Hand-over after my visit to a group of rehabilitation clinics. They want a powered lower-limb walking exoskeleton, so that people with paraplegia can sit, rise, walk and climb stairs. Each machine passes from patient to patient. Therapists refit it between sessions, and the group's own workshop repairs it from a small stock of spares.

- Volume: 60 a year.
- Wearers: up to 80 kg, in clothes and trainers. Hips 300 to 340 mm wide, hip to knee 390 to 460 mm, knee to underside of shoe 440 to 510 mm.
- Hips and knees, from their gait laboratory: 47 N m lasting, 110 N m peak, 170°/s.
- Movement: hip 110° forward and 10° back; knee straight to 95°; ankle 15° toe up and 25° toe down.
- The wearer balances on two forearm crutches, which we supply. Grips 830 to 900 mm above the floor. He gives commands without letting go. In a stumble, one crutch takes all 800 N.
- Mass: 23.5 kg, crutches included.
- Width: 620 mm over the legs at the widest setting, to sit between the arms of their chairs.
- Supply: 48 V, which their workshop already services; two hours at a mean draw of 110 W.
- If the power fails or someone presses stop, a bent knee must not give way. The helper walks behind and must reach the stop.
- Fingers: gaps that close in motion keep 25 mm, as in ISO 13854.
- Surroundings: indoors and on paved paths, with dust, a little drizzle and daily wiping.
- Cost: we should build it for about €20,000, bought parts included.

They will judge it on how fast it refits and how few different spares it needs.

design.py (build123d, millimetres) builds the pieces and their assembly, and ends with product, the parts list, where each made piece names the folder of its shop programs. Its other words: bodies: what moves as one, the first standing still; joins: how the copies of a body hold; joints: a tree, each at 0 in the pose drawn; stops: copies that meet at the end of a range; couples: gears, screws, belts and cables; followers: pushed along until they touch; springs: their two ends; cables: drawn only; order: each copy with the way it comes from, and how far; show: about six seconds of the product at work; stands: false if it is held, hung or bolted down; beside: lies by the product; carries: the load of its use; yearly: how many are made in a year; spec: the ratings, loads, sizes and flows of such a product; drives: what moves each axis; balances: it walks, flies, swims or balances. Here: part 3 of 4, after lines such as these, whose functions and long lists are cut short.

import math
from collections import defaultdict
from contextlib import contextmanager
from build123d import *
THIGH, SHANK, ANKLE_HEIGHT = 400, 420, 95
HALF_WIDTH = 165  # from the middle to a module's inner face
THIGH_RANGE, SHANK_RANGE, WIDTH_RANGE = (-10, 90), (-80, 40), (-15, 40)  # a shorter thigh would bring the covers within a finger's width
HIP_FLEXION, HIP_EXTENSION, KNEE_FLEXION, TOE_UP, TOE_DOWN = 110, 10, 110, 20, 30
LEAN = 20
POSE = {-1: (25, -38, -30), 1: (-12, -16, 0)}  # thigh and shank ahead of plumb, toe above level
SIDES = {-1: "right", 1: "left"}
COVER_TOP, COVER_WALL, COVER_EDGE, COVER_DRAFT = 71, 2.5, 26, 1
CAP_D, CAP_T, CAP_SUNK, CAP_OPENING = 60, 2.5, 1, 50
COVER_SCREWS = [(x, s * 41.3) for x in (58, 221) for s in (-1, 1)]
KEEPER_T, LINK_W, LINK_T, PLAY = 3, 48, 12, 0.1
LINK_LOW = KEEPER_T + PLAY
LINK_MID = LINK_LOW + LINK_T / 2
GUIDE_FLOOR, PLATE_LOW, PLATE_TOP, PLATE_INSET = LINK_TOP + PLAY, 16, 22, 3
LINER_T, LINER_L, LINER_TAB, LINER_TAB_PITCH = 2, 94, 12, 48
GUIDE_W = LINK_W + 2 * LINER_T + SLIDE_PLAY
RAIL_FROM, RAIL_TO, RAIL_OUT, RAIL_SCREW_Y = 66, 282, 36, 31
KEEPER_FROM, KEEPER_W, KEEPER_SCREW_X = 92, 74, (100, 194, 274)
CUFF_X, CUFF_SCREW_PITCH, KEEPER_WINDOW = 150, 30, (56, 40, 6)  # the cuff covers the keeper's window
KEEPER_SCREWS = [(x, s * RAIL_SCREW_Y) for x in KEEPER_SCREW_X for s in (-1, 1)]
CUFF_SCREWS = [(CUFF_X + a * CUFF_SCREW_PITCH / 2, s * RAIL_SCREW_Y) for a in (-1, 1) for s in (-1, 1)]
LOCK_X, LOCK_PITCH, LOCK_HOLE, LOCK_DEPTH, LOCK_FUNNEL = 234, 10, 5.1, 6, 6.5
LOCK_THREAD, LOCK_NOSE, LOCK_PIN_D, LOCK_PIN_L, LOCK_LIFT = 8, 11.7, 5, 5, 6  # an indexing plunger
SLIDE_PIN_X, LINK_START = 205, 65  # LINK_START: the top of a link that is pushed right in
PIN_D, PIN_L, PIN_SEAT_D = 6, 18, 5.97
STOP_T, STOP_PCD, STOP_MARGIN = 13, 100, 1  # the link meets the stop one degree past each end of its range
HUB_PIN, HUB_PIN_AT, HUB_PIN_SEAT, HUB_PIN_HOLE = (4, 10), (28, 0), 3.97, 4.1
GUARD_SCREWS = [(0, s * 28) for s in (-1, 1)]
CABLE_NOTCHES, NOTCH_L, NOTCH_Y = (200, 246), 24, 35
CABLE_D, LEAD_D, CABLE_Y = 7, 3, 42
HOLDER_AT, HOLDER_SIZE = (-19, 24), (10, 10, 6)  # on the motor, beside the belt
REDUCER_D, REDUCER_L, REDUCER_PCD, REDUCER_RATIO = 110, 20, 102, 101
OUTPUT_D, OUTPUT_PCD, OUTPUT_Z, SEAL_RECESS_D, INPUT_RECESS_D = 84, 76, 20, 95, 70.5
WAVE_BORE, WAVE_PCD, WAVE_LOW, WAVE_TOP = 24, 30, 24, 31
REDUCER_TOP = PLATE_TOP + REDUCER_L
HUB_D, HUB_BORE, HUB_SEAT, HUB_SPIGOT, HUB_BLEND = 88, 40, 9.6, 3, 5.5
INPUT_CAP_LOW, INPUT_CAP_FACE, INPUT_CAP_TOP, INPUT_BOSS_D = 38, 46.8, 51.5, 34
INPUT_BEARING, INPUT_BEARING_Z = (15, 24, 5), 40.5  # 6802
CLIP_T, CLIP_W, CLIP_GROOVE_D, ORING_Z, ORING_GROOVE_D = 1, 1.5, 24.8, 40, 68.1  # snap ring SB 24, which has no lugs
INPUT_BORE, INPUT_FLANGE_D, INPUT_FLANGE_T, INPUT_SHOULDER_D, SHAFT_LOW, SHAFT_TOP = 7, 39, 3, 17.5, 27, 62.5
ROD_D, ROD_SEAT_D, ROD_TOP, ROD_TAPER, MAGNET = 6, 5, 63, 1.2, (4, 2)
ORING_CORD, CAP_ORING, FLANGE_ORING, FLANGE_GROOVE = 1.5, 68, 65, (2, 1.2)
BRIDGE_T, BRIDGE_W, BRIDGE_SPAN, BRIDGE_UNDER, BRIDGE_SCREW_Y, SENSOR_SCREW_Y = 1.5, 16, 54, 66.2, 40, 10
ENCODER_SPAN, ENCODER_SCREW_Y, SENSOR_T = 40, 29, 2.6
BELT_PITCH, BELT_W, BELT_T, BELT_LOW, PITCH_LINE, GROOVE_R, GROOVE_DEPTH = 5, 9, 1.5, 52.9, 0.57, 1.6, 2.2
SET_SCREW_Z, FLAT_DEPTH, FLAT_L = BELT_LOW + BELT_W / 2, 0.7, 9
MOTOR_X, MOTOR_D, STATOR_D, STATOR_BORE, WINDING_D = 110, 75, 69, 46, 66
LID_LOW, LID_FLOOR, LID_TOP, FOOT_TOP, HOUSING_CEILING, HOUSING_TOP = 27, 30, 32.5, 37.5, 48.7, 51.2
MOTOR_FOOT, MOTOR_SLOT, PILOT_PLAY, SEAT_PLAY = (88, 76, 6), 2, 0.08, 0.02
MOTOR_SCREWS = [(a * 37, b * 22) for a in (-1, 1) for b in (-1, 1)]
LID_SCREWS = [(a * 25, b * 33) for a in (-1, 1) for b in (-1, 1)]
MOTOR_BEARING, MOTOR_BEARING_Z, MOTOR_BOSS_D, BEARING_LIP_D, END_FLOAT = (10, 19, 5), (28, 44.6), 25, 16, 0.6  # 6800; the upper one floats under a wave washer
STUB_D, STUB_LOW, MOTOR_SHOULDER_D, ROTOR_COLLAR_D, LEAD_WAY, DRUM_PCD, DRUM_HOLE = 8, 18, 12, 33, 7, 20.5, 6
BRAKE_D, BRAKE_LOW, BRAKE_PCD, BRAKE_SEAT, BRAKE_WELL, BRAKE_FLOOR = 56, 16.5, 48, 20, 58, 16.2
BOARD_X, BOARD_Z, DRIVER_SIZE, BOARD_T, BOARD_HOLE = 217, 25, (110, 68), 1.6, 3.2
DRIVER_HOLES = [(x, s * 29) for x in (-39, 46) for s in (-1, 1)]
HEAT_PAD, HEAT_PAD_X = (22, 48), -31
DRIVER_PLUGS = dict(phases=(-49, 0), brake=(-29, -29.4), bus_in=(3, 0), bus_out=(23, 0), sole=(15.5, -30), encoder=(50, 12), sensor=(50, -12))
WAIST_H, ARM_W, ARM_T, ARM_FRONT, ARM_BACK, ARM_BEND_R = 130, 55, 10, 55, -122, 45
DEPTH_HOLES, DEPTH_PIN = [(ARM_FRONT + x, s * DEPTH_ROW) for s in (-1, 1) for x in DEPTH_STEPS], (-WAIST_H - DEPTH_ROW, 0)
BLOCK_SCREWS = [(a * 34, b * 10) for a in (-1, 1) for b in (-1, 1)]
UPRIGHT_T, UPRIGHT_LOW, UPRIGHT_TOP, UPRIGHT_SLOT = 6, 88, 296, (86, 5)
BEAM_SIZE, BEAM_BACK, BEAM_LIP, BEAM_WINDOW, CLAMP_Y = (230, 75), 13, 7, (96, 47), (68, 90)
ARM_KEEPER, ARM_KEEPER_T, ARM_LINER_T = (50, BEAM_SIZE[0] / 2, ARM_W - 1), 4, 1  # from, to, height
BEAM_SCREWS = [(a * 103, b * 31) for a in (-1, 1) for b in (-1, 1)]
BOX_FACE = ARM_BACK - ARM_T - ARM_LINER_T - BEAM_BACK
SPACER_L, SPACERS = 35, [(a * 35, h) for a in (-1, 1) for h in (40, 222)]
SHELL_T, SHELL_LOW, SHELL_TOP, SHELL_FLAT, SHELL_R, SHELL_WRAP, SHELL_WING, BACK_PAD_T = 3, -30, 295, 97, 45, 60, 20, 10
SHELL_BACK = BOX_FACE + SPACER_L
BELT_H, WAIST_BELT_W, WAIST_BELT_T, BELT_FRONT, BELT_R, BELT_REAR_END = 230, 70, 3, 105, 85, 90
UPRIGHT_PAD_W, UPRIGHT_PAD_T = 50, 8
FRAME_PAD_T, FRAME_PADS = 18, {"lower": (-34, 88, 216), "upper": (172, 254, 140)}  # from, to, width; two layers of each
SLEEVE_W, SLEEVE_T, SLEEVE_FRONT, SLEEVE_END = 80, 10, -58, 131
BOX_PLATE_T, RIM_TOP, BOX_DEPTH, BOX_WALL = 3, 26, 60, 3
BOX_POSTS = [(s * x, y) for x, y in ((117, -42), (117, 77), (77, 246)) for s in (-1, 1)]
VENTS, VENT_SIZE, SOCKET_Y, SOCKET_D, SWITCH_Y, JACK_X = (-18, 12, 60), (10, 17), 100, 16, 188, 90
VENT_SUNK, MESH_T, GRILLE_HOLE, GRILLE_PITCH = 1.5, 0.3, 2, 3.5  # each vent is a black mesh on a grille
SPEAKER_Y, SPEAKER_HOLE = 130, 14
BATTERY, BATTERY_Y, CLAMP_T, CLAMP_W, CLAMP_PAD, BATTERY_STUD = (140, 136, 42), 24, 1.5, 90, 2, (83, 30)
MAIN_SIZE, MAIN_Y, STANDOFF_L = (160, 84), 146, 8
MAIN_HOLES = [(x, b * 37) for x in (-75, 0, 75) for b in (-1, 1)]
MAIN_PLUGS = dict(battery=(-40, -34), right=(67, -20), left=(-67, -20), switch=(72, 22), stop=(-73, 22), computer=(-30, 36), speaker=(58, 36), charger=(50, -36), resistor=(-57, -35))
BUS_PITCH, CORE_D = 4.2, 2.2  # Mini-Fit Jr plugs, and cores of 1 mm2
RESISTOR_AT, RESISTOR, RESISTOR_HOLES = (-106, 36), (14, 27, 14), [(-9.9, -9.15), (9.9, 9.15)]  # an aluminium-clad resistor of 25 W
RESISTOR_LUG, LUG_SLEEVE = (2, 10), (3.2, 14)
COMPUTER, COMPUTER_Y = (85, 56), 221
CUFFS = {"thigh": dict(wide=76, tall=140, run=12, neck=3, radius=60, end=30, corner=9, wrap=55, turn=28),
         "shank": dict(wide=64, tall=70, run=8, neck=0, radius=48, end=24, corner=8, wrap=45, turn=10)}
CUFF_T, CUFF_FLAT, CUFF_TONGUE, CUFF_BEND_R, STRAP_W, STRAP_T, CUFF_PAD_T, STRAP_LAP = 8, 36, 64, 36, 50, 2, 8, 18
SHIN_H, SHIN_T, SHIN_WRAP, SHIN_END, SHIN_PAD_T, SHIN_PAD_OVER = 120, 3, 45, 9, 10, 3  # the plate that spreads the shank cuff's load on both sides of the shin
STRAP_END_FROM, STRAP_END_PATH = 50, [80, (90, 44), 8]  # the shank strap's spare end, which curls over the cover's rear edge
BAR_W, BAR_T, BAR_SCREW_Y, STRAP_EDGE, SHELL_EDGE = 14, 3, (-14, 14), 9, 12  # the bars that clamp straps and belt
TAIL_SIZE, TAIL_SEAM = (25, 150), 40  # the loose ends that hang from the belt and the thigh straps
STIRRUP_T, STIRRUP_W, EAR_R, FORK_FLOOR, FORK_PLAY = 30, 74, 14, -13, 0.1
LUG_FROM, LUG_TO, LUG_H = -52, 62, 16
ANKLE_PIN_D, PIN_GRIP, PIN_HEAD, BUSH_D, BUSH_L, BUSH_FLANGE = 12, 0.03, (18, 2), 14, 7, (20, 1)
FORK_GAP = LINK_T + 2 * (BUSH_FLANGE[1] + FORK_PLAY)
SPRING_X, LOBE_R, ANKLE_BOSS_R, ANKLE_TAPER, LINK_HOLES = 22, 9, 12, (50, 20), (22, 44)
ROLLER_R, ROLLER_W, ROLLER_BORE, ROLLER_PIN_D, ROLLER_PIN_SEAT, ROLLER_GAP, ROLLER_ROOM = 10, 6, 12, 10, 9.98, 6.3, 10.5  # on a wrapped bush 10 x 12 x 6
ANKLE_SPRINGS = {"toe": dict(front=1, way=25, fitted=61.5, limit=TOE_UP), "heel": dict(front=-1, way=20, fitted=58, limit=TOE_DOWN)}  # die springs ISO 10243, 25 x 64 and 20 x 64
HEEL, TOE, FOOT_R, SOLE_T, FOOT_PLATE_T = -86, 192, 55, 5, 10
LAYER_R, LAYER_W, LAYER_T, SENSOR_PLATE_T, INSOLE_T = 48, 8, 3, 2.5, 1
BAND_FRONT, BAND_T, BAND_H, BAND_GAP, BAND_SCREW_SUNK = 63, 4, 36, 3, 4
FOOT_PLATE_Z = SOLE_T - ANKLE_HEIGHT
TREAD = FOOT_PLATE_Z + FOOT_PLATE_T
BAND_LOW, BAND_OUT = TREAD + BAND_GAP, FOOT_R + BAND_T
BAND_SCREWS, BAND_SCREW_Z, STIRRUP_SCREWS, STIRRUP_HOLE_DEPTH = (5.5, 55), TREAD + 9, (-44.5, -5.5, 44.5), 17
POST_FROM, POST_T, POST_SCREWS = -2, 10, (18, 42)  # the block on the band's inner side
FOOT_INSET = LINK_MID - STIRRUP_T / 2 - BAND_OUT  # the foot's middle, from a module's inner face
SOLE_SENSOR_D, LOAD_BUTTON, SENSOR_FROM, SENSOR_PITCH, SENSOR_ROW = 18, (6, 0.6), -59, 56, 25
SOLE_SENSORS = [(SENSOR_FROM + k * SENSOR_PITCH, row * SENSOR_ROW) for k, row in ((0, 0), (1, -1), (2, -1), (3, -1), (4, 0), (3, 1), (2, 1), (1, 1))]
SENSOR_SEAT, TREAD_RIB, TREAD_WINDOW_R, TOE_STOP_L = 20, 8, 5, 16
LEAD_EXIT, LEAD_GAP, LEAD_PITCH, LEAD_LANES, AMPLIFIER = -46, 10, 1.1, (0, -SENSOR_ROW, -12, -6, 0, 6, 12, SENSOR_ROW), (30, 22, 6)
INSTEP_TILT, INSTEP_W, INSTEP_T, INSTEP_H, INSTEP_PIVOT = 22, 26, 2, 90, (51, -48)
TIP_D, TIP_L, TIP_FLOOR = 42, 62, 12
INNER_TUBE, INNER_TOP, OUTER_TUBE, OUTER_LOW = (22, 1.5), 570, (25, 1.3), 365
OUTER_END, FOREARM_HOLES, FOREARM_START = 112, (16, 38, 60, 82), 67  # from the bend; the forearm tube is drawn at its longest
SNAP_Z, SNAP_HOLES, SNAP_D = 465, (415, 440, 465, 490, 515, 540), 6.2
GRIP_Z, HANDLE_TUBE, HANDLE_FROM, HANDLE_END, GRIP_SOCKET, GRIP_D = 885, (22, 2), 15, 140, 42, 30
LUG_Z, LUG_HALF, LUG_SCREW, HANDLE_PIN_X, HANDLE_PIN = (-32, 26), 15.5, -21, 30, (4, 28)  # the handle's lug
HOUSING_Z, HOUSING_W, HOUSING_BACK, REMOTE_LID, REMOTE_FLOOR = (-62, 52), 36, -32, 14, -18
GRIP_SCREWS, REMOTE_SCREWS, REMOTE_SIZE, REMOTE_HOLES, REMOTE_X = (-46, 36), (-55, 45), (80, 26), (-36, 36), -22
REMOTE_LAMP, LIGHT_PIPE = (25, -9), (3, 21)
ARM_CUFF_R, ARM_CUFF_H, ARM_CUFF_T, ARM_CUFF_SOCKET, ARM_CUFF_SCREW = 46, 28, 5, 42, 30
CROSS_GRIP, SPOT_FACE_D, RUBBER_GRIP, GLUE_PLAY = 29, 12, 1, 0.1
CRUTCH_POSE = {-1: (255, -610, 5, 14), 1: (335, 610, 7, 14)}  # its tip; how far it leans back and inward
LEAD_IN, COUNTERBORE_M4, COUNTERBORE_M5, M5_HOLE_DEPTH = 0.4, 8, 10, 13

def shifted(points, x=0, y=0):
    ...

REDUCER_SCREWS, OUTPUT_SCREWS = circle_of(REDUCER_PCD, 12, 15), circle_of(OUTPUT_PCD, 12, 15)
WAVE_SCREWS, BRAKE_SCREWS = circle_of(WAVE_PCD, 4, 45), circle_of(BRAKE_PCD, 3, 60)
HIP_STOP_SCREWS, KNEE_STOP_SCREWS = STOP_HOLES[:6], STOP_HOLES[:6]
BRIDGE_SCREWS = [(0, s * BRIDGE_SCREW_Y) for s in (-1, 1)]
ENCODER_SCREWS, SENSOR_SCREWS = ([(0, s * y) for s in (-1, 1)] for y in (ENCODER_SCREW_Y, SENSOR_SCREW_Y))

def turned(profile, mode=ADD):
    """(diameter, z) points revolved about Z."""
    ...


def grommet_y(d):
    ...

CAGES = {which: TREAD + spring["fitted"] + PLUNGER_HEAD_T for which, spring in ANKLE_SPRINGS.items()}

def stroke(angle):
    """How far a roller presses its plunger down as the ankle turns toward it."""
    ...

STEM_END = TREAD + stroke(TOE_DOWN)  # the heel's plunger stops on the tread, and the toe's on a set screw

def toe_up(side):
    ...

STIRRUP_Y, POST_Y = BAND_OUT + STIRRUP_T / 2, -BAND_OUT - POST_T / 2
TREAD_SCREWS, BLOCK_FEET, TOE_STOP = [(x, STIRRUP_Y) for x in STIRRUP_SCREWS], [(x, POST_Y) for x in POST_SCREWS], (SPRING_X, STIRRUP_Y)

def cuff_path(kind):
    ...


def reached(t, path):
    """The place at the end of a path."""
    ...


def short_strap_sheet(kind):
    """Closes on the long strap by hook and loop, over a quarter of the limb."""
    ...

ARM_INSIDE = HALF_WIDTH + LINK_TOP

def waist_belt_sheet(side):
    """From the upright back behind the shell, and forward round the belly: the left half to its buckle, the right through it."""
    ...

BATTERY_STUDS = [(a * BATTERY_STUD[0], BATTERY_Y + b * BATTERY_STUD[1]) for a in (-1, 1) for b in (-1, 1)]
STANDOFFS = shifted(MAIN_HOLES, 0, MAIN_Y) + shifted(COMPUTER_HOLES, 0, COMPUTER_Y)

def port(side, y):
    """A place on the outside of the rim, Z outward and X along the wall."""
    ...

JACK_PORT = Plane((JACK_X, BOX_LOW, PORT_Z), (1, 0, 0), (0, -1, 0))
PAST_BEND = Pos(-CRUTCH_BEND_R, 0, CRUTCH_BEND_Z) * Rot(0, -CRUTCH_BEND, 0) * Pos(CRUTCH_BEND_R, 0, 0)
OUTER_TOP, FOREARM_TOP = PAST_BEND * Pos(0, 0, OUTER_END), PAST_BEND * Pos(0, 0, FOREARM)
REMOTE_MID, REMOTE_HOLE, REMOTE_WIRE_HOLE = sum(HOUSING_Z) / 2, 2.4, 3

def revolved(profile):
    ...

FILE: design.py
def detent_pin():
    d = OUTER_TUBE[0]
    with BuildPart() as piece:
        turned([(0, -d / 2 - 5), (5, -d / 2 - 5), (6, -d / 2 - 4), (6, d / 2), (11, d / 2), (11, d / 2 + 2), (9, d / 2 + 3), (0, d / 2 + 3)])
        with Locations((0, 2.4, -d / 2 - 1.4)):
            Sphere(1.3)
    return piece.part


def thumb_button():
    d = HANDLE_TUBE[0] - 2 * HANDLE_TUBE[1]
    return revolved([(0, -20), (d - 0.3, -20), (d - 0.3, 0), (HANDLE_TUBE[0], 0), (HANDLE_TUBE[0], 3), (14, 4), (14, 7), (0, 8)])


# ================================================================ Putting it together
PLACES, BODIES, JOINS, STEPS = defaultdict(list), {"waist": []}, [], [[]]
JOINTS, COUPLES, FOLLOWERS, DRIVES, STOPS, SPRINGS, CABLES = [], [], [], [], [], [], []
FLIP, UP, DOWN = Rot(180, 0, 0), (0, 0, 1), (0, 0, -1)


def point(place, x=0, y=0, z=0):
    return [round(v, 3) for v in (place * Pos(x, y, z)).position]


def heading(place, way=UP):
    return [round(v, 6) for v in ((place * Pos(way)).position - place.position).normalized()]


def frame(origin, x, z):
    return Plane(origin, x, z).location


def copy(name, body, place):
    PLACES[name].append(place)
    BODIES.setdefault(body, []).append(f"{name}-{len(PLACES[name])}")
    return BODIES[body][-1]


def step(copies, way=None, travel=0):
    STEPS[-1].append({"put": copies, **({"from": way, "travel": travel} if STEPS[-1] else {})})


def put(name, body, place, way=UP, travel=30, join=None):
    """One copy, which comes along an axis of its own; join is (the other copy, how)."""
    new = copy(name, body, place)
    step([new], heading(place, way), travel)
    if join:
        JOINS.append([new, *join])
    return new


def put_all(name, body, place, at, z, turn=Location(), way=UP, travel=30, join=None):
    """Copies on a pattern of points, in one step."""
    new = [copy(name, body, place * Pos(x, y, z) * turn) for x, y in at]
    step(new, heading(place * turn, way), travel)
    JOINS.extend([one, *join] for one in new if join)
    return new


@contextmanager
def aside(name, way, travel):
    """What is put within is built as a group, which then comes from that way."""
    STEPS.append([])
    yield
    steps = STEPS.pop()
    first = not STEPS[-1]
    STEPS[-1] += [{"group": name, "steps": steps}, {"put": ["@" + name], **({} if first else {"from": way, "travel": travel})}]


def by_path(*moves):
    """The last step comes round a corner; each move is (frame, way, length), from its place outward."""
    STEPS[-1][-1] = {"put": STEPS[-1][-1]["put"], "path": [[round(length * v, 3) for v in heading(place, way)] for place, way, length in moves]}


def bearing(name, still, turning, place, way, shaft):
    outer, inner = copy(name + " outer ring", still, place), copy(name + " inner ring", turning, place)
    step([outer, inner], heading(place, way), 25)
    JOINS.append([inner, shaft, "press"])
    return outer


def cable(d, *stations, finish="black rubber"):
    """Stations are (body, frame, point, direction)."""
    CABLES.append({"d": d, "finish": finish, "through": [[body, point(place, *at), heading(place, way)] for body, place, at, way in stations]})


def along(body, place, *stations):
    return [(body, place, at, way) for at, way in stations]


def down(angle):
    return Vector(math.sin(math.radians(angle)), 0, -math.cos(math.radians(angle)))


HIP_HEIGHT = ANKLE_HEIGHT - (down(POSE[1][0]) * THIGH + down(POSE[1][1]) * SHANK).Z
PELVIS = Pos(0, 0, HIP_HEIGHT) * Rot(0, LEAN, 0)
BOX = PELVIS * frame((BOX_FACE, 0, 0), (0, -1, 0), (-1, 0, 0))
X, Y, NX, NY = (1, 0, 0), (0, 1, 0), (-1, 0, 0), (0, -1, 0)


def driver_plug(name, z):
    x, y = DRIVER_PLUGS[name]
    return BOARD_X + x, y, BOARD_Z + BOARD_T + z


def fit_pulley(size, turning, place, d):
    put(size + " pulley key", turning, place, X, 12)
    pulley = put(size + " pulley", turning, place, travel=20)
    put(size + " pulley set screw, thread lock", turning, place * Pos(0, d / 2 - FLAT_DEPTH + 8, SET_SCREW_Z) * Rot(-90, 0, 0), travel=18)
    return pulley


def build_motor(name, body, place, braked):
    """The rotor is bonded against its collar first, and a sleeve on the pulley's stub leads it into the stator."""
    turning = name + " rotor"
    housing = put("Motor housing", body, place)
    coils = put("Motor stator", body, place, DOWN, 25, (housing, "glue"))
    put("Motor wave washer", body, place * Pos(0, 0, MOTOR_BEARING_Z[1] + MOTOR_BEARING[2]), DOWN, 25)
    with aside(name + " rotor set", heading(place, DOWN), 40):
        shaft = put("Motor shaft", turning, place)
        magnets = put("Motor rotor", turning, place, join=(shaft, "glue"))
        lower, _ = (bearing("Motor bearing", body, turning, place * Pos(0, 0, z), way, shaft) for z, way in zip(MOTOR_BEARING_Z, (DOWN, UP)))
        put("Sensor magnet", turning, place * Pos(0, 0, SHAFT_TOP - MAGNET[1]), join=(shaft, "glue"))
    put("Motor lid", body, place, DOWN, 25, (lower, "glue"))
    put("Lead holder", body, place * Pos(*HOLDER_AT, HOUSING_TOP), join=(housing, "glue"))
    put_all("Motor lid screw, thread lock", body, place, LID_SCREWS, LID_LOW, FLIP)
    if braked:
        step([copy("Knee brake", body, place), copy("Knee brake disc", turning, place)], heading(place, DOWN), 20)
        put_all("Brake screw, thread lock", body, place, BRAKE_SCREWS, BRAKE_SEAT, FLIP)
    return coils, magnets, fit_pulley("Motor", turning, place, STUB_D)

def build_drive(name, body, parent, place, hub, axis, braked):
    """A whole module, with its output on the parent body."""
    turning, motor, out = name + " input", place * Pos(MOTOR_X, 0, 0), heading(place)
    chassis = put("Drive chassis", body, place)
    pin = put("Dowel pin", body, place * Pos(SLIDE_PIN_X, 0, PLATE_TOP - PIN_L), DOWN, join=(chassis, "press"))
    with aside(name + " reducer set", out, 15):
        fixed, wave = copy("Reducer flexspline", body, place), copy("Reducer wave generator", turning, place)
        step([fixed, wave, copy("Reducer circular spline", parent, hub)])
        with aside(name + " shaft set", out, 30):
            shaft = put("Input shaft", turning, place)
            put("Rod seal", turning, place * Pos(0, 0, SHAFT_LOW + LEAD_IN), DOWN, 10, (shaft, "press"))
        put_all("Wave generator screw, thread lock", turning, place, WAVE_SCREWS, WAVE_TOP + INPUT_FLANGE_T, travel=40)
        with aside(name + " cap set", out, 35):
            cap = put("Input cap", body, place)
            for k in (1, 0):
                JOINS.append([bearing("Input bearing", body, turning, place * Pos(0, 0, INPUT_BEARING_Z + k * INPUT_BEARING[2]), DOWN, shaft), cap, "press"])
            put("Bearing circlip", body, place * Pos(0, 0, INPUT_BEARING_Z - CLIP_T), DOWN, 10, (cap, "snap"))
            put("Cap O-ring", body, place * Pos(0, 0, ORING_Z), DOWN, 10)
    put_all("Reducer screw, thread lock", body, place, REDUCER_SCREWS, INPUT_CAP_FACE, travel=35)
    big = fit_pulley("Input", turning, place, INPUT_BEARING[0])
    with aside(name + " motor", out, 30):
        coils, magnets, small = build_motor(name, body, motor, braked)
    toothed = copy("Toothed belt", body, place * Pos(0, 0, BELT_LOW))
    STEPS[-1].append({"put": [toothed], "in_place": "wound"})
    put_all("Motor screw, thread lock", body, motor, MOTOR_SCREWS, FOOT_TOP)
    for kind, at, sensor, screws, seat in (("Sensor", place, "Joint sensor", BRIDGE_SCREWS, INPUT_CAP_FACE), ("Encoder", motor, "Motor encoder", ENCODER_SCREWS, HOUSING_TOP)):
        with aside(f"{name} {kind.lower()} set", out, 25):
            put(kind + " bridge", body, at * frame((0, 0, BRIDGE_UNDER + BRIDGE_T), Y, DOWN))
            put(sensor, body, at * Pos(0, 0, BRIDGE_UNDER - SENSOR_T), DOWN)
            put_all(kind + " screw, thread lock", body, at, SENSOR_SCREWS, BRIDGE_UNDER + BRIDGE_T)
        put_all(kind + " bridge screw, thread lock", body, at, screws, seat + BRIDGE_T)
    put("Thermal pad", body, place * Pos(BOARD_X + HEAT_PAD_X, 0, PLATE_TOP), join=(chassis, "glue"))
    put("Joint driver board", body, place * Pos(BOARD_X, 0, BOARD_Z))
    put_all("Board screw, thread lock", body, place, shifted(DRIVER_HOLES, BOARD_X), BOARD_Z + BOARD_T)

    foot, (x, y, z) = MOTOR_X + MOTOR_FOOT[0] / 2, driver_plug("phases", 12)
    for k in (-1, 0, 1):
        cable(2.2, *along(body, place, ((MOTOR_X + WINDING_D / 2, 2.3 * k, 33), X), ((foot, 2.3 * k, 33), X), ((foot + 7, 3 * k, 40), UP), ((foot, 4 * k, 56), UP), ((foot + 7, 5 * k, 63), X),
                          ((x, y + 5.08 * k, 56), DOWN), ((x, y + 5.08 * k, z), DOWN)), finish="orange rubber")
    cable(1.2, *along(body, place, ((MOTOR_X + WINDING_D / 2 - 2, 0, 30.7), (1, 0, -0.3)), ((MOTOR_X + WINDING_D / 2 + 4, 0, 29.6), X), ((foot, 0, 29.6), X), ((foot + 5, 14, 36), (0.1, 1, 0.8)),
                      ((foot + 25, 24, 50), X), ((BOARD_X + 36, 18, 48), X), (driver_plug("encoder", 5), DOWN)), finish="grey plastic")
    cable(2, *along(body, place, ((MOTOR_X + BRIDGE_W / 2, 0, 64.9), X), ((foot - 14, 12, 64.5), (1, 0.4, 0)), ((foot + 30, 15, 64), X), ((BOARD_X + 22, 13, 64), X), (driver_plug("encoder", 5), DOWN)), finish="grey plastic")
    held = [((MOTOR_X + x, HOLDER_AT[1], HOUSING_TOP + HOLDER_SIZE[2] / 2), X) for x in (HOLDER_AT[0] - HOLDER_SIZE[0], BRIDGE_W)]
    cable(2, *along(body, place, ((BRIDGE_W / 2, 0, 64.9), X), ((24, 18, 65), (0.4, 1, -0.1)), ((42, 28, 59), (1, 0, -0.3)), *held, ((foot + 30, 10, 60), (1, -0.2, 0)), ((BOARD_X + 22, 0, 65), X),
                    (driver_plug("sensor", 5), DOWN)), finish="grey plastic")
    if braked:
        cable(1.5, *along(body, place, ((MOTOR_X + BRAKE_D / 2 - 1, -8, 24.5), X), ((foot - 2, -8, 24.5), X), ((foot + 4, -13, 32), (0.1, -0.5, 1)), ((foot + 22, -28, 46), X), (driver_plug("brake", 6), DOWN)), finish="red plastic")
    JOINTS.extend([{"name": turning, "type": "hinge", "on": body, "moves": turning, "at": point(place, 0, 0, SET_SCREW_Z), "axis": [0, axis, 0]},
                   {"name": name + " rotor", "type": "hinge", "on": body, "moves": name + " rotor", "at": point(motor, 0, 0, SET_SCREW_Z), "axis": [0, axis, 0]}])
    return dict(fixed=fixed, wave=wave, big=big, small=small, belt=toothed, coils=coils, magnets=magnets, slide_pin=pin, chassis=chassis)


def mount_drive(name, body, parent, place, hub, side, braked, axis, span):
    """Bolts a module to the hub of the link above it."""
    with aside(name + " output set", heading(place), 15):
        flange = put("Output flange", parent, hub)
        put("Hub pin", parent, hub * Pos(*HUB_PIN_AT, OUTPUT_Z - HUB_PIN[1]), DOWN, join=(flange, "press"))
        rod = put("Sensor rod", parent, hub, join=(flange, "press"))
        put("Sensor magnet", parent, hub * Pos(0, 0, ROD_TOP - MAGNET[1]), join=(rod, "glue"))
        put("Flange O-ring", parent, hub * Pos(0, 0, OUTPUT_Z - FLANGE_GROOVE[1] + ORING_CORD / 2), travel=50)
    JOINTS.append({"name": name, "type": "hinge", "on": parent, "moves": body, "at": point(place, 0, 0, (PLATE_TOP + REDUCER_TOP) / 2), "axis": [0, axis, 0], "range": span})
    with aside(name + " drive", heading(place), 60):
        drive = build_drive(name, body, parent, place, hub, axis, braked)
    put_all("Output screw, thread lock", parent, hub, OUTPUT_SCREWS, HUB_SEAT, FLIP, travel=25)
    hand, low = axis * side, PLATE_LOW - STOP_T
    put("Knee stop" if braked else "Hip stop", body, place * (Pos(0, 0, low) if hand > 0 else Pos(0, 0, PLATE_LOW) * FLIP), (0, 0, -hand), 20)
    put_all("Stop screw, thread lock", body, place, [(x, hand * y) for x, y in (KNEE_STOP_SCREWS if braked else HIP_STOP_SCREWS)], low, FLIP, travel=25)
    put("Joint guard", parent, hub, DOWN, 20)
    put_all("Guard screw, thread lock", parent, hub, GUARD_SCREWS, 0.5, FLIP, travel=15)
    COUPLES.extend([{"follows": name + " input", "drive": name, "ratio": -REDUCER_RATIO, "between": [drive["wave"], drive["fixed"]], "unit": True},
                    {"follows": name + " rotor", "drive": name + " input", "between": [drive["small"], drive["big"]], "belt": drive["belt"]}])
    DRIVES.append({"joint": name, "by": [drive["coils"], drive["magnets"]], "rated": 47, "peak": 110, "speed": 170, "brake": braked})
    return drive["slide_pin"], drive["chassis"]


def lay_liners(body, place):
    for s in (-1, 1):
        put("Slide liner", body, place * frame((LOCK_X, s * (GUIDE_W - LINER_T) / 2 + LINER_T / 2, LINK_MID), X, NY), NY)


def clip_screws(side):
    return [(x, side * RAIL_SCREW_Y) for x in (KEEPER_SCREW_X[0], KEEPER_SCREW_X[-1])]


def close_guide(name, body, place, side, link, pin, travel):
    """The keeper, and the indexing plunger on the front edge."""
    put("Keeper plate", body, place, DOWN, 15)
    put_all("Keeper screw, thread lock", body, place, [at for at in KEEPER_SCREWS if at not in clip_screws(side)], 0, FLIP, travel=15)
    seat = place * frame((LOCK_X, -side * RAIL_OUT, LINK_MID), X, (0, -side, 0))
    case, lock = copy("Length lock body, thread lock", body, seat), copy("Length lock pin", name + " lock", seat)
    step([case, lock], heading(seat), 25)
    JOINTS.extend([{"name": name + " lock", "type": "slide", "on": body, "moves": name + " lock", "at": point(seat), "axis": heading(seat), "range": [0, LOCK_LIFT], "holds_by": [case, lock]},
                   {"name": name + " length", "type": "slide", "on": body, "moves": name + " link", "at": point(place, LOCK_X, 0, LINK_MID), "axis": heading(place, X), "range": list(travel),
                    "after": {name + " lock": LOCK_LIFT}, "holds_by": [lock, link]}])
    STOPS.extend({"joint": name + " length", "at": end, "between": [link, pin]} for end in travel)


def close_module(body, place, side, chassis, leaving):
    """The cables are plugged in and laid in their grommets and clips before the seal and the cover go on."""
    for (x, y), notch_x, kind in zip(clip_screws(side), CABLE_NOTCHES, ("Cable", leaving)):
        put(kind + " grommet", body, place * Pos(notch_x, 0, PLATE_LOW) * Rot(0, 0, 90 - 90 * side), Y, 20, (chassis, "glue"))
        put(kind + " clip", body, place * Pos(x, y, 0) * Rot(0, 0, 90 - 90 * side), DOWN, 15)
    put_all("Keeper screw, thread lock", body, place, clip_screws(side), -1, FLIP, travel=15)
    put_all("Notch plug", body, place, [(x, 0) for x in CABLE_NOTCHES], PLATE_LOW, Rot(0, 0, 90 + 90 * side), travel=40, join=(chassis, "glue"))
    put("Cover seal", body, place * Pos(0, 0, PLATE_LOW), travel=60, join=(chassis, "glue"))
    with aside(body + " cover set", heading(place), 60):
        cover = put("Drive cover", body, place)
        put_all("Cover insert", body, place, COVER_SCREWS, PLATE_TOP, FLIP, travel=15, join=(cover, "press"))
        put("Joint cap", body, place * Pos(0, 0, COVER_TOP - CAP_SUNK), join=(cover, "glue"))
    put_all("Cover screw", body, place, COVER_SCREWS, PLATE_LOW, FLIP)


def clamp_strap(body, place, screw):
    """A bar and its two screws on the underside of a strap."""
    put("Strap bar", body, place * Pos(0, 0, -BAR_T), DOWN, 10)
    put_all(screw, body, place, [(0, y) for y in BAR_SCREW_Y], -BAR_T, FLIP, travel=15)


def hang_tail(body, strap, place, down, height):
    """Sewn on the underside of a strap of that height; down is the sign of the way it hangs."""
    put("Strap tail", body, place * Pos(0, down * (height / 2 - TAIL_SEAM + TAIL_SIZE[1] / 2), -STRAP_T), DOWN, 10, (strap, "sew"))


def fit_cuff(kind, name, place, toward):
    c, path, title = CUFFS[kind], cuff_path(kind), kind.capitalize()
    cuff = place * frame((CUFF_X, 0, 0), (0, toward, 0), DOWN)
    tab, strap = cuff * Pos(2 * STRAP_EDGE - CUFF_TONGUE, 0, -STRAP_T) * Rot(0, 0, 180), cuff * reached(CUFF_T, path) * Pos(-SHELL_EDGE - STRAP_EDGE, 0, -STRAP_T)
    with aside(name + " cuff", heading(cuff), 20):
        shell = put(title + " cuff shell", name, cuff)
        short = put(title + " strap tab", name, tab, Y, c["tall"])
        put(title + " strap", name, strap, Y, c["tall"])
        for end in (tab, strap):
            clamp_strap(name, end * Pos(STRAP_EDGE, 0, 0), "Strap screw, thread lock")
        lining = cuff * reached(CUFF_T, path[:2]) * Pos(c["neck"] + 2, 0, CUFF_T)
        if kind == "thigh":
            hang_tail(name, short, tab * reached(STRAP_T, [*short_strap_sheet(kind)[2][:2], STRAP_W]), -toward, STRAP_W)
            put("Thigh cuff pad", name, lining, (-0.4, 0, 1), 20, (shell, "glue"))
        else:
            plate = put("Shin plate", name, lining, join=(shell, "glue"))
            by_path((cuff, NX, 10), (cuff, Y, SHIN_H))
            put("Shank cuff pad", name, lining * Pos(-SHIN_PAD_OVER, 0, SHIN_T), join=(plate, "glue"))
            by_path((cuff, NX, 10), (cuff, Y, SHIN_H + 10))
    put_all("Cuff screw, thread lock", name, place, CUFF_SCREWS, -CUFF_T, FLIP)
    by_path((cuff, UP, 24), (place, X, 110))
    put("Cuff side pad", name, cuff * Pos(0, 0, CUFF_T), join=(shell, "glue"))
    by_path((cuff, (-0.3, 0, 1), 14), (place, X, 130))
    if kind == "shank":
        put("Strap end", name, cuff * frame((-CUFF_TONGUE - c["turn"] - 2 * STRAP_T, 0, STRAP_END_FROM), DOWN, X), DOWN, 60, (short, "sew"))
    return shell


def build_foot(side, foot, link):
    word, body, lower = SIDES[side], SIDES[side] + " foot", SIDES[side] + " shank link"
    upright = lambda y, t: foot * Pos(0, side * y + t / 2, 0) * Rot(90, 0, 0)
    lying = lambda z, t: foot * (Pos(0, 0, z) if side > 0 else Pos(0, 0, z + t) * FLIP)
    outside = lambda s, y, z: foot * frame((0, s * y, z), X, (0, s, 0))
    handed = lambda points: [(x, side * y) for x, y in points]
    fork, below = upright(STIRRUP_Y, STIRRUP_T), heading(foot, DOWN)

    bar, rollers = put("Shank link", lower, link), {}
    for which, spring in ANKLE_SPRINGS.items():
        name, edge = f"{word} {which} roller", -side * spring["front"]
        axle = link * Pos(-ROLLER_R, edge * SPRING_X, LINK_MID)
        with aside(name + " set", heading(link, (0, edge, 0)), 30):
            rollers[which] = put("Ankle roller", name, axle * Pos(0, 0, -ROLLER_W / 2))
            put("Roller bush", name, axle * Pos(0, 0, -ROLLER_W / 2), travel=10, join=(rollers[which], "press"))
        put("Roller pin", lower, axle * Pos(0, 0, -LINK_T / 2), DOWN, 20, (bar, "press"))
        JOINTS.append({"name": name, "type": "hinge", "on": lower, "moves": name, "at": point(axle), "axis": [0, 1, 0]})
    with aside(word + " stirrup set", below, 40):
        stirrup = put("Stirrup", body, fork)
        for s, turn in ((1, Location()), (-1, FLIP)):
            put("Ankle bush", body, fork * Pos(0, 0, (STIRRUP_T + s * FORK_GAP) / 2) * turn, join=(stirrup, "press"))
            by_path((fork, (0, 0, -s), BUSH_L), (fork, Y, 30))
        put("Sole amplifier", body, foot * frame((-STIRRUP_W / 2, side * STIRRUP_Y, -40), UP, NX), join=(stirrup, "glue"))
    pin = put("Ankle pin", lower, link, DOWN, 40, (bar, "press"))
    put("Ankle pin clip", lower, link * Pos(0, 0, LINK_MID + STIRRUP_T / 2 + FORK_PLAY + 0.05) * Rot(0, 0, 90), NX, 25, (pin, "snap"))
    ends = {}
    for which, spring in ANKLE_SPRINGS.items():
        front = spring["front"]
        name, axis, pressed = f"{word} {which} plunger", foot * Pos(front * SPRING_X, side * STIRRUP_Y, 0), stroke(front * toe_up(side))
        plunger = put(which.capitalize() + " plunger", name, axis * Pos(0, 0, -pressed), DOWN, 85)
        coil = put(f"{word.capitalize()} toe spring" if front > 0 else "Heel spring", body, axis * Pos(0, 0, TREAD), DOWN, 60)
        span = [round(-pressed, 3), round(stroke(spring["limit"]) - pressed, 3)]
        JOINTS.append({"name": name, "type": "slide", "on": body, "moves": name, "at": point(axis, 0, 0, CAGES[which]), "axis": below, "range": span})
        FOLLOWERS.append({"joint": name, "between": [plunger, rollers[which]], "toward": -1})
        SPRINGS.append({"copy": coil, "from": [body, point(axis, 0, 0, TREAD)], "to": [name, point(axis, 0, 0, TREAD + spring["fitted"] - pressed)]})
        ends[which] = name, plunger, span
    with aside(word + " tread set", below, 30):
        plate = put("Foot plate", body, lying(FOOT_PLATE_Z, FOOT_PLATE_T))
        put("Band block", body, upright(POST_Y, POST_T), Y, 20)
        put_all("Block foot screw, thread lock", body, foot, handed(BLOCK_FEET), FOOT_PLATE_Z, FLIP, travel=20)
        toe_stop, = put_all("Toe stop screw, thread lock", body, foot, handed([TOE_STOP]), STEM_END - stroke(TOE_UP) - TOE_STOP_L, FLIP, travel=20)  # it sets 10 to 20 degrees
        put("Sole", body, lying(-ANKLE_HEIGHT, SOLE_T), (0, 0, -side), join=(plate, "glue"))
        put_all("Sole force sensor", body, foot, SOLE_SENSORS, TREAD, join=(plate, "glue"))
        rim = put("Sensor layer", body, lying(TREAD, LAYER_T), (0, 0, side), 20, (plate, "glue"))
        top = put("Sensor plate", body, foot * Pos(0, 0, TREAD + LAYER_T), travel=20, join=(rim, "glue"))
        put("Insole", body, foot * Pos(0, 0, TREAD + LAYER_T + SENSOR_PLATE_T), travel=20, join=(top, "glue"))
    put_all("Tread screw, thread lock", body, foot, handed(TREAD_SCREWS), FOOT_PLATE_Z, FLIP, travel=25)
    put("Heel band", body, foot * frame((BAND_FRONT, -BAND_OUT, BAND_LOW + BAND_H / 2), NX, Y), X, 160)
    for screw, s, t in (("Stirrup screw, thread lock", side, STIRRUP_T - BAND_SCREW_SUNK), ("Band screw, thread lock", -side, POST_T)):
        put_all(screw, body, outside(s, BAND_OUT + t, BAND_SCREW_Z), [(x, 0) for x in BAND_SCREWS], 0, travel=35)
    arch = foot * Pos(INSTEP_PIVOT[0], 0, INSTEP_PIVOT[1]) * Rot(0, INSTEP_TILT, 0) * frame((0, 0, INSTEP_H + INSTEP_T), (0, side, 0), DOWN)
    step([copy("Instep strap", body, arch), copy("Instep buckle", body, arch)], heading(arch, DOWN), 50)
    for s in (-1, 1):
        put_all("Instep screw, thread lock", body, outside(s, BAND_OUT + INSTEP_T, INSTEP_PIVOT[1]), [(INSTEP_PIVOT[0], 0)], 0, travel=15)

    span, pressing = [-TOE_DOWN - toe_up(side), TOE_UP - toe_up(side)], "toe" if toe_up(side) > 0 else "heel"
    JOINTS.append({"name": word + " ankle", "type": "hinge", "on": lower, "moves": body, "at": point(link, 0, 0, LINK_MID), "axis": [0, -1, 0], "range": span, "holds_by": [ends[pressing][1], rollers[pressing]]})
    for which, stop, end in (("heel", plate, span[0]), ("toe", toe_stop, span[1])):
        name, plunger, (caught, home) = ends[which]
        STOPS.extend([{"joint": name, "at": caught, "between": [plunger, stirrup]}, {"joint": name, "at": home, "between": [plunger, stop]}, {"joint": word + " ankle", "at": end, "between": [rollers[which], plunger]}])

    # The sensors' leads lie side by side on the foot plate, and none crosses another
    z, wall, inward = TREAD + 0.5, side * (BAND_OUT - 1.5), (0, -side, 0)
    for k, ((sx, sy), lane) in enumerate(zip(handed(SOLE_SENSORS), LEAD_LANES)):
        x = LEAD_EXIT + (k - (len(LEAD_LANES) - 1) / 2) * LEAD_PITCH
        drop = [((-STIRRUP_W / 2 - AMPLIFIER[2], side * (STIRRUP_Y - k * LEAD_PITCH), -50), NX), ((x - LEAD_GAP, wall, TREAD + LUG_H), DOWN), ((x - LEAD_GAP, wall, z + 3), DOWN),
                ((x - LEAD_GAP + 1, wall - side * 3, z), (0.4, -side, 0)), ((x, side * (LAYER_R - LAYER_W / 2), z), inward)]
        ahead = [((x, side * (lane + 5), z), inward), ((x + 5, side * lane, z), X), ((sx - 30, side * lane, z), X), ((sx - SOLE_SENSOR_D / 2, sy, z), X)]
        behind = [((x, side * SENSOR_ROW, z), inward), ((sx, side * SOLE_SENSOR_D / 2, z), inward)]
        cable(0.8, *along(body, foot, *drop, *(ahead if sx > x else behind)), finish="grey plastic")
    return bar


def leg_frames(side):
    thigh_angle, shank_angle, toe = POSE[side]
    hip = Vector(0, side * HALF_WIDTH, HIP_HEIGHT)
    knee = hip + down(thigh_angle) * THIGH
    ankle = knee + down(shank_angle) * SHANK
    module = lambda at, angle: frame(at, down(angle), (0, side, 0))
    return module(hip, -LEAN), module(hip, thigh_angle), module(knee, shank_angle), Pos(ankle + Vector(0, side * FOOT_INSET, 0)) * Rot(0, -toe, 0)


def build_leg(side):
    word = SIDES[side]
    hip, thigh, shank = word + " hip frame", word + " thigh", word + " shank"
    hanger, upper, lower, foot = leg_frames(side)
    hip_angle, knee_angle = POSE[side][0] + LEAN, POSE[side][0] - POSE[side][1]

    inward = lambda x, y, h: PELVIS * frame((x, side * y, h), NX, (0, -side, 0))
    face = PELVIS * frame((ARM_BACK, 0, WAIST_H), (0, side, 0), X)
    put("Arm liner", "waist", face * Pos(0, 0, -ARM_T - ARM_LINER_T))
    with aside(word + " arm set", [0, side, 0], 110):
        arm = put("Pelvis arm", hip, inward(ARM_FRONT, ARM_INSIDE + ARM_T, WAIST_H))
        put("Arm sleeve", hip, inward(SLEEVE_FRONT, ARM_INSIDE + ARM_T + SLEEVE_T, WAIST_H), (1, 0, -1), 20, (arm, "glue"))
        with aside(word + " hanger set", [0, -side, 0], 15):
            bar = put("Hip hanger", hip, hanger)
            put("Dowel pin", hip, hanger * Pos(*DEPTH_PIN, LINK_LOW + 1.5), join=(bar, "press"))
        put("Waist block", hip, hanger * Pos(-WAIST_H, 0, 0))
        post = put("Belt upright", hip, hanger * Pos(0, 0, LINK_LOW - UPRIGHT_T), DOWN, 10)
        put_all("Block screw, thread lock", hip, hanger, shifted(BLOCK_SCREWS, -WAIST_H), LINK_LOW - UPRIGHT_T, FLIP)
        put("Upright pad", hip, hanger * Pos(0, 0, LINK_LOW - UPRIGHT_T - UPRIGHT_PAD_T), DOWN, 10, (post, "glue"))
    liner = put("Arm liner", "waist", face)
    put("Arm keeper", "waist", face * Pos(0, 0, ARM_LINER_T))
    bolts = put_all("Clamp screw", "waist", face, [(y, 0) for y in CLAMP_Y], ARM_LINER_T + ARM_KEEPER_T, travel=35)
    JOINTS.append({"name": word + " pelvis width", "type": "slide", "on": "waist", "moves": hip, "at": point(face, sum(CLAMP_Y) / 2, 0, -ARM_T / 2), "axis": [0, side, 0],
                   "range": list(WIDTH_RANGE), "holds_by": [liner, arm]})
    STOPS.extend({"joint": word + " pelvis width", "at": end, "between": [arm, bolt]} for end, bolt in zip(WIDTH_RANGE, bolts[::-1]))

    pin, upper_chassis = mount_drive(word + " hip", thigh, hip, upper, hanger, side, False, -1, [-HIP_EXTENSION - hip_angle, HIP_FLEXION - hip_angle])
    lay_liners(thigh, upper)
    link = put("Thigh link", thigh + " link", upper * Pos(THIGH, 0, 0), DOWN, 20)
    close_guide(thigh, thigh, upper, side, link, pin, THIGH_RANGE)
    pin, lower_chassis = mount_drive(word + " knee", shank, thigh + " link", lower, upper * Pos(THIGH, 0, 0), side, True, 1, [-knee_angle, KNEE_FLEXION - knee_angle])
    lay_liners(shank, lower)
    with aside(word + " lower leg", heading(lower, DOWN), 15):
        link = build_foot(side, foot, lower * Pos(SHANK, 0, 0))
    close_guide(shank, shank, lower, side, link, pin, SHANK_RANGE)
    put("Leg plug", "waist", BOX * port(-side, SOCKET_Y).location, travel=20)
    close_module(thigh, upper, side, upper_chassis, "Cable")
    close_module(shank, lower, side, lower_chassis, "Lead")
    shells = fit_cuff("thigh", thigh, upper, side), fit_cuff("shank", shank, lower, -side)

    def run_in(body, place):
        x, y, z = driver_plug("bus_in", 11)
        edge, low, rise = side * CABLE_Y, CABLE_D / 2 + 0.1, CABLE_NOTCHES[0] + 0.8
        return along(body, place, ((KEEPER_SCREW_X[0] - 6, edge, low), X), ((rise - 21, edge, low), X), ((rise, side * grommet_y(CABLE_D), 24), UP),
                     (((rise + x) / 2, edge / 2, z + 19), (x - rise, -edge, 0)), ((x, y, z), DOWN))

    def run_out(body, place, d, plug):
        x, y, z = plug
        edge, low, drop = side * CABLE_Y, d / 2 + 0.1, CABLE_NOTCHES[1] - 0.8
        return along(body, place, ((x, y, z), UP), (((x + drop) / 2, (y + edge) / 2, z + 19), (drop - x, edge - y, 0)), ((drop, side * grommet_y(d), 24), DOWN),
                     ((drop + 21, edge, low), X), ((KEEPER_SCREW_X[-1] + 6, edge, low), X))

    socket = BOX * port(-side, SOCKET_Y).location
    bight = 170 + 0.55 * (HIP_FLEXION - hip_angle)  # the hip takes up this slack as it bends
    cable(CABLE_D, ("waist", socket, (0, 0, 40), UP), ("waist", PELVIS, (-190, side * 200, 100), (-1, 0.2 * side, -0.1)), ("waist", PELVIS, (-bight, side * 208, 72), DOWN),
          ("waist", PELVIS, (-175, side * 208, 50), (1, 0, -0.1)), (hip, PELVIS, (-85, side * 190, 30), (1, -0.3 * side, -0.8)),
          (thigh, upper * Rot(0, 0, side * hip_angle / 2), (0, side * 76, 8), X), (thigh, upper, (34, side * 64, 3), (1, -0.4 * side, 0)), *run_in(thigh, upper))
    apex = upper * Pos(THIGH, 0, 0) * Rot(0, 0, side * knee_angle / 2)
    cable(CABLE_D, *run_out(thigh, upper, CABLE_D, driver_plug("bus_out", 11)), (thigh, upper, (305, side * 72, 3), (0, side, 0)), (thigh + " link", apex, (0, side * (160 + 0.9 * knee_angle), 3), X),
          (shank, lower, (68, side * 74, 3), (0, -side, 0)), *run_in(shank, lower))
    cable(LEAD_D, *run_out(shank, lower, LEAD_D, driver_plug("sole", 6)), (shank, lower, (315, side * 34, 10), (1, -0.2 * side, 0.2)), (shank + " link", lower, (SHANK - 40, side * 32, 19), (1, 0.2 * side, 0)),
          (word + " foot", foot, (-48, side * (STIRRUP_Y + 6), -2), DOWN), (word + " foot", foot, (-STIRRUP_W / 2 - 3, side * STIRRUP_Y, -25), DOWN))
    return shells

def build_box():
    plate = put("Box plate", "waist", BOX)
    put_all("Board standoff", "waist", BOX, STANDOFFS[:len(MAIN_HOLES)], 0, way=DOWN, travel=15, join=(plate, "press"))
    put_all("Computer standoff", "waist", BOX, STANDOFFS[len(MAIN_HOLES):], 0, way=DOWN, travel=15, join=(plate, "press"))
    put_all("Plate stud", "waist", BOX, SPACERS, BOX_PLATE_T, FLIP, DOWN, 20, (plate, "press"))
    put_all("Plate stud", "waist", BOX, BATTERY_STUDS, 0, way=DOWN, travel=20, join=(plate, "press"))
    put("Rear beam", "waist", PELVIS * frame((BOX_FACE, 0, WAIST_H), Y, X))
    put_all("Beam screw, thread lock", "waist", BOX, shifted(BEAM_SCREWS, 0, WAIST_H), BOX_PLATE_T, travel=20)
    bed = BOX * Pos(0, BATTERY_Y, BOX_PLATE_T)
    put("Battery pad", "waist", bed, join=(plate, "glue"))
    pack = put("Battery pack", "waist", bed * Pos(0, 0, CLAMP_PAD))
    put("Battery pad", "waist", bed * Pos(0, 0, CLAMP_PAD + BATTERY[2]), join=(pack, "glue"))
    put("Battery clamp", "waist", bed * Pos(0, 0, BATTERY[2] + 2 * CLAMP_PAD + CLAMP_T) * FLIP, DOWN, 55)
    put_all("Lock nut", "waist", BOX, BATTERY_STUDS, BOX_PLATE_T + CLAMP_T, travel=15)
    resistor = put("Brake resistor", "waist", BOX * Pos(*RESISTOR_AT, BOX_PLATE_T))
    for s in (-1, 1):
        put("Lug sleeve", "waist", BOX * Pos(*RESISTOR_AT, BOX_PLATE_T) * frame((0, s * RESISTOR[1] / 2, RESISTOR[2] / 2), X, (0, s, 0)), travel=15, join=(resistor, "glue"))
    put_all("Resistor screw, thread lock", "waist", BOX, shifted(RESISTOR_HOLES, *RESISTOR_AT), BOX_PLATE_T + 2, travel=20)
    put("Main board", "waist", BOX * Pos(0, MAIN_Y, STANDOFF_L))
    put_all("Board screw, thread lock", "waist", BOX, STANDOFFS[:len(MAIN_HOLES)], STANDOFF_L + BOARD_T, travel=15)
    put("Computer", "waist", BOX * Pos(0, COMPUTER_Y, STANDOFF_L))
    put_all("Computer screw", "waist", BOX, STANDOFFS[len(MAIN_HOLES):], STANDOFF_L + BOARD_T, travel=15)
    with aside("rim set", heading(BOX), 50):
        rim = put("Box rim", "waist", BOX)
        put_all("Rim insert", "waist", BOX, BOX_POSTS, RIM_TOP, travel=15, join=(rim, "press"))
        put_all("Rim insert", "waist", BOX, BOX_POSTS, BOX_PLATE_T, FLIP, travel=15, join=(rim, "press"))
        for s in (-1, 1):
            for y in VENTS:
                put("Vent mesh", "waist", BOX * port(s, y).location * Pos(0, 0, -VENT_SUNK), travel=10, join=(rim, "glue"))
        put("Main switch", "waist", BOX * port(1, SWITCH_Y).location, travel=25, join=(rim, "snap"))
        for name, nut, at in (("Stop button", "Panel nut", port(-1, SWITCH_Y)), ("Leg socket", "Panel nut", port(-1, SOCKET_Y)), ("Leg socket", "Panel nut", port(1, SOCKET_Y)), ("Charge socket", "Charge socket nut", JACK_PORT)):
            put(name, "waist", BOX * at.location, travel=35)
            put(nut, "waist", BOX * at.location * Pos(0, 0, -BOX_WALL) * FLIP)
    put_all("Box screw", "waist", BOX, BOX_POSTS, 0, FLIP, travel=12)
    with aside("lid set", heading(BOX), 30):
        lid = put("Box lid", "waist", BOX)
        put("Speaker", "waist", BOX * Pos(0, SPEAKER_Y, BOX_DEPTH - BOX_WALL - 6), DOWN, join=(lid, "glue"))
    put_all("Lid screw", "waist", BOX, BOX_POSTS, RIM_TOP + 5, travel=45)

    def socket(name, height, pin, row=0):
        x, y = (row, pin) if name in ("switch", "stop") else (pin, row)
        return MAIN_PLUGS[name][0] + x, MAIN_Y + MAIN_PLUGS[name][1] + y, STANDOFF_L + BOARD_T + height

    def lead(d, start, name, height, rise, pin=0, finish="black rubber", row=0):
        """From a station in the box, over an arch and down into one of the main board's sockets."""
        x, y, z = socket(name, height, pin, row)
        x0, y0, _ = (BOX.inverse() * start[1] * Pos(start[2])).position
        cable(d, start, *along("waist", BOX, ((0.35 * x0 + 0.65 * x, 0.35 * y0 + 0.65 * y, rise), (x - x0, y - y0, 0)), ((x, y, z), DOWN)), finish=finish)

    for s, colour in ((1, "red rubber"), (-1, "black rubber")):
        lead(3.2, ("waist", BOX, (MAIN_PLUGS["battery"][0] + 3.6 * s, BATTERY_Y + BATTERY[1] / 2, 32), Y), "battery", 15, 38, 3.6 * s, colour)
        leg, outlet = SIDES[-s], BOX * port(s, SOCKET_Y).location
        lead(LEAD_D, ("waist", outlet, (0, 0, -14), DOWN), leg, 11, 38 - 2 * s, BUS_PITCH, "grey plastic")
        for row, core in ((1, "red rubber"), (-1, "black rubber")):
            for k in (-1, 1):
                lead(CORE_D, ("waist", outlet, (2.8 * s * row, 2 * s * k, -14), DOWN), leg, 11, 38 + 2 * s * k, -BUS_PITCH * (1 + k / 2), core, 2.8 * row)
        lead(1.8, ("waist", BOX * port(1, SWITCH_Y).location, (3 * s, 0, -17), DOWN), "switch", 6, 26, s, "red rubber")
        for k in (-1, 1):
            lead(1.8, ("waist", BOX * port(-1, SWITCH_Y).location, (4 * s, 3 * k, -28), DOWN), "stop", 6, 27 + 2 * k, 1.25 * s + 2.5 * k, "yellow rubber")
        x, z = RESISTOR_AT[0], BOX_PLATE_T + RESISTOR[2] / 2
        lug, y = (RESISTOR_AT[1] + s * (RESISTOR[1] / 2 + length) for _, length in (RESISTOR_LUG, LUG_SLEEVE))
        back = [((x, y - 7, z + 8), UP), ((x, y + 2, z + 16), Y)] * (s < 0)
        cable(1.8, *along("waist", BOX, ((x, lug, z), (0, s, 0)), ((x, y, z), (0, s, 0)), *back, ((-88, 90, 30 + s), (1, 1, 0.2)), (socket("resistor", 6, s), DOWN)), finish="white plastic")
        lead(1.2, ("waist", BOX, (14, SPEAKER_Y + 2 * s, BOX_DEPTH - BOX_WALL - 4), X), "speaker", 5, 40, s, colour)
        cable(1.8, ("waist", BOX * JACK_PORT.location, (2 * s, 0, -13), DOWN),
              *along("waist", BOX, ((98 + s, 0, 20), Y), ((96 + s, 80, 24), Y), ((68, 107 + s, 32), NX), (socket("charger", 6, -s), DOWN)), finish=colour)
    lead(3, ("waist", BOX, (-10, COMPUTER_Y - 24.5, STANDOFF_L + 10), UP), "computer", 6, 32, finish="grey plastic")


def build_harness():
    back = PELVIS * frame((SHELL_BACK, 0, 0), Y, X)
    put_all("Shell spacer", "waist", back, SPACERS, -SPACER_L, travel=15)
    for which in FRAME_PADS:
        under = "Box plate-1"
        for layer in range(2):
            under = put(which.capitalize() + " frame pad", "waist", back * Pos(0, 0, layer * FRAME_PAD_T - SPACER_L), travel=40, join=(under, "glue"))
    right, left = (PELVIS * frame((0, side * (HALF_WIDTH + LINK_LOW + WAIST_BELT_T), BELT_H), X, (0, -side, 0)) for side in SIDES)
    with aside("buckle set", heading(left, DOWN), 110):
        half = put("Left waist belt", "left hip frame", left)
        front = PELVIS * frame((BELT_FRONT, 0, BELT_H), Y, X)
        buckle, tab = (copy(name, "left hip frame", front) for name in ("Belt buckle", "Buckle tab"))
        step([buckle, tab], heading(front, NX), 100)
        JOINS.append([tab, half, "sew"])
    half = copy("Right waist belt", "right hip frame", right)
    STEPS[-1].append({"put": [half], "in_place": "threaded"})
    for word, place in zip(SIDES.values(), (right, left)):
        clamp_strap(word + " hip frame", place, "Belt screw, thread lock")
    spare = right * reached(WAIST_BELT_T, waist_belt_sheet(-1)[2]) * Pos(-TAIL_SIZE[0], 0, WAIST_BELT_T) * FLIP
    hang_tail("right hip frame", half, spare, -1, WAIST_BELT_W)
    with aside("back set", heading(back), 20):
        shell = put("Back shell", "waist", back)
        put("Back pad", "waist", back * Pos(0, 0, SHELL_T), join=(shell, "glue"))
    by_path((back, UP, 20), (back, Y, SHELL_TOP - SHELL_LOW + 20))
    put_all("Shell screw", "waist", back, SPACERS, SHELL_T)


def crutch_frame(side):
    x, y, back, inward = CRUTCH_POSE[side]
    tilt = math.acos(math.cos(math.radians(back)) * math.cos(math.radians(inward)))
    return Pos(x, y, (TIP_D / 2 - 3) * math.sin(tilt) + 3 * (1 - math.cos(tilt))) * Rot(side * inward, -back, 0)


def build_crutch(side):
    place, body = crutch_frame(side), "waist"
    grip, top = place * Pos(0, 0, GRIP_Z), place * FOREARM_TOP
    ahead, behind = grip * Plane.YZ.location, grip * frame((0, 0, 0), UP, NX)

    def cross_screws(at, heights):
        put_all("Crutch screw", body, at * Plane.XZ.location, [(0, z) for z in heights], CROSS_GRIP / 2, travel=45)
        put_all("Lock nut", body, at * Plane.XZ.location, [(0, z) for z in heights], -CROSS_GRIP / 2, FLIP, travel=15)

    def telescope(name, at, way, z, outer):
        tube = put(name, body, at, way, 230)
        pin = put("Height pin", body, at * Pos(0, 0, z) * Rot(-90 * side, 0, 0), travel=35, join=(outer, "snap"))
        JOINS.append([pin, tube, "snap"])  # its ball snaps through this tube too, but catches only behind the outer one
        return tube

    with aside(SIDES[side] + " crutch", [0, side, 0], 100):
        outer = put("Crutch outer tube", body, place)
        with aside(SIDES[side] + " grip set", heading(grip, DOWN), 590):
            put("Grip housing", body, grip)
            lug = put("Handle lug", body, grip * Plane.XZ.location, X, 40)
        cross_screws(grip, (*GRIP_SCREWS, LUG_SCREW))
        put("Wire bush", body, ahead, travel=65, join=(lug, "glue"))
        handle = put("Handle tube", body, ahead, join=(lug, "glue"))
        put("Handle pin", body, grip * Plane.XZ.location * Pos(HANDLE_PIN_X, 0, -HANDLE_PIN[1] / 2), join=(lug, "press"))
        put("Hand grip", body, ahead, travel=105, join=(handle, "press"))
        put("Thumb button", body, ahead * Pos(0, 0, HANDLE_END), join=(handle, "glue"))
        put("Remote board", body, behind * Pos(REMOTE_MID, 0, -REMOTE_X))
        put_all("Remote board screw", body, behind, [(REMOTE_MID + z, 0) for z in REMOTE_HOLES], BOARD_T - REMOTE_X)
        lid = put("Remote lid", body, grip, NX)
        put("Light pipe", body, behind * Pos(REMOTE_MID + REMOTE_LAMP[0], REMOTE_LAMP[1], REMOTE_LID - HOUSING_BACK), join=(lid, "glue"))
        put_all("Remote lid screw", body, behind, [(z, 0) for z in REMOTE_SCREWS], 2 - HOUSING_BACK)
        put("Crutch collar", body, place * OUTER_TOP * FLIP, DOWN, join=(outer, "glue"))
        telescope("Forearm tube", place * PAST_BEND, UP, FOREARM_HOLES[-1], outer)
        put("Forearm cuff", body, top, travel=50)
        cross_screws(top, [-ARM_CUFF_SCREW])
        put("Crutch collar", body, place * Pos(0, 0, OUTER_LOW), DOWN, join=(outer, "glue"))
        inner = telescope("Crutch inner tube", place, DOWN, SNAP_Z, outer)
        put("Crutch tip", body, place, DOWN, 60, (inner, "press"))
    cable(1.5, *along(body, grip, ((HANDLE_END - 20, 0, 0), NX), ((HANDLE_PIN_X, 0, 3.5), NX), ((HANDLE_FROM + 2, 0, 0), NX), ((REMOTE_X - 3, 0, 0), NX), ((REMOTE_X - 9, 0, 7), UP)), finish="red plastic")


build_box()
CUFF_SHELLS = [build_leg(side) for side in SIDES]
build_harness()
FIRST_CRUTCH_COPY = len(BODIES["waist"])
for crutch_side in SIDES:
    build_crutch(crutch_side)
CRUTCH_COPIES = BODIES["waist"][FIRST_CRUTCH_COPY:]


# ================================================================ The pieces
def made(folder, material, finish, **more):
    return {"folder": folder, "material": material, "finish": finish, **more}


def part(name, material, finish, grams, **more):
    return {"bought": name, "material": material, "finish": finish, "grams": grams, **more}


def tapped(d, pitch, at, start, end):
    return [{"male": False, "d": d, "pitch": pitch, "from": [x, y, start], "to": [x, y, end]} for x, y in at]


def panel_thread(end):
    return [{"male": True, "d": SOCKET_D, "pitch": 1, "from": [0, 0, 0], "to": [0, 0, end]}]


REDUCER = "strain wave reducer SHD-25-100-2SH with cross-roller output bearing, size 25, 100:1"
MOTOR = "frameless brushless motor 69 x 18, 48 V 250 W, 0.6 N m at 7 A, 1.8 N m peak, 4000 rpm, with thermistor"
LOCK = "sprung indexing plunger M8 with rest position, hardened pin 5, stroke 6, 6 to 18 N"
TOE_SPRING = "die spring ISO 10243 yellow 25 x 64, free length 64, 161 N/mm"  # 9 N m with the foot square; 41 at the stop, where it is within its long-life stroke of 17%
HEEL_SPRING = "die spring ISO 10243 blue 20 x 64, free length 64, 32 N/mm"
BRAKE = "spring-applied holding brake 56 x 10.5, 0.8 N m, 48 V 6 W"
INSTEP = "ratchet strap 26 mm with buckle"
BUCKLE = "cam buckle for webbing of 70 on a sew-on webbing tab, 2.5 kN"
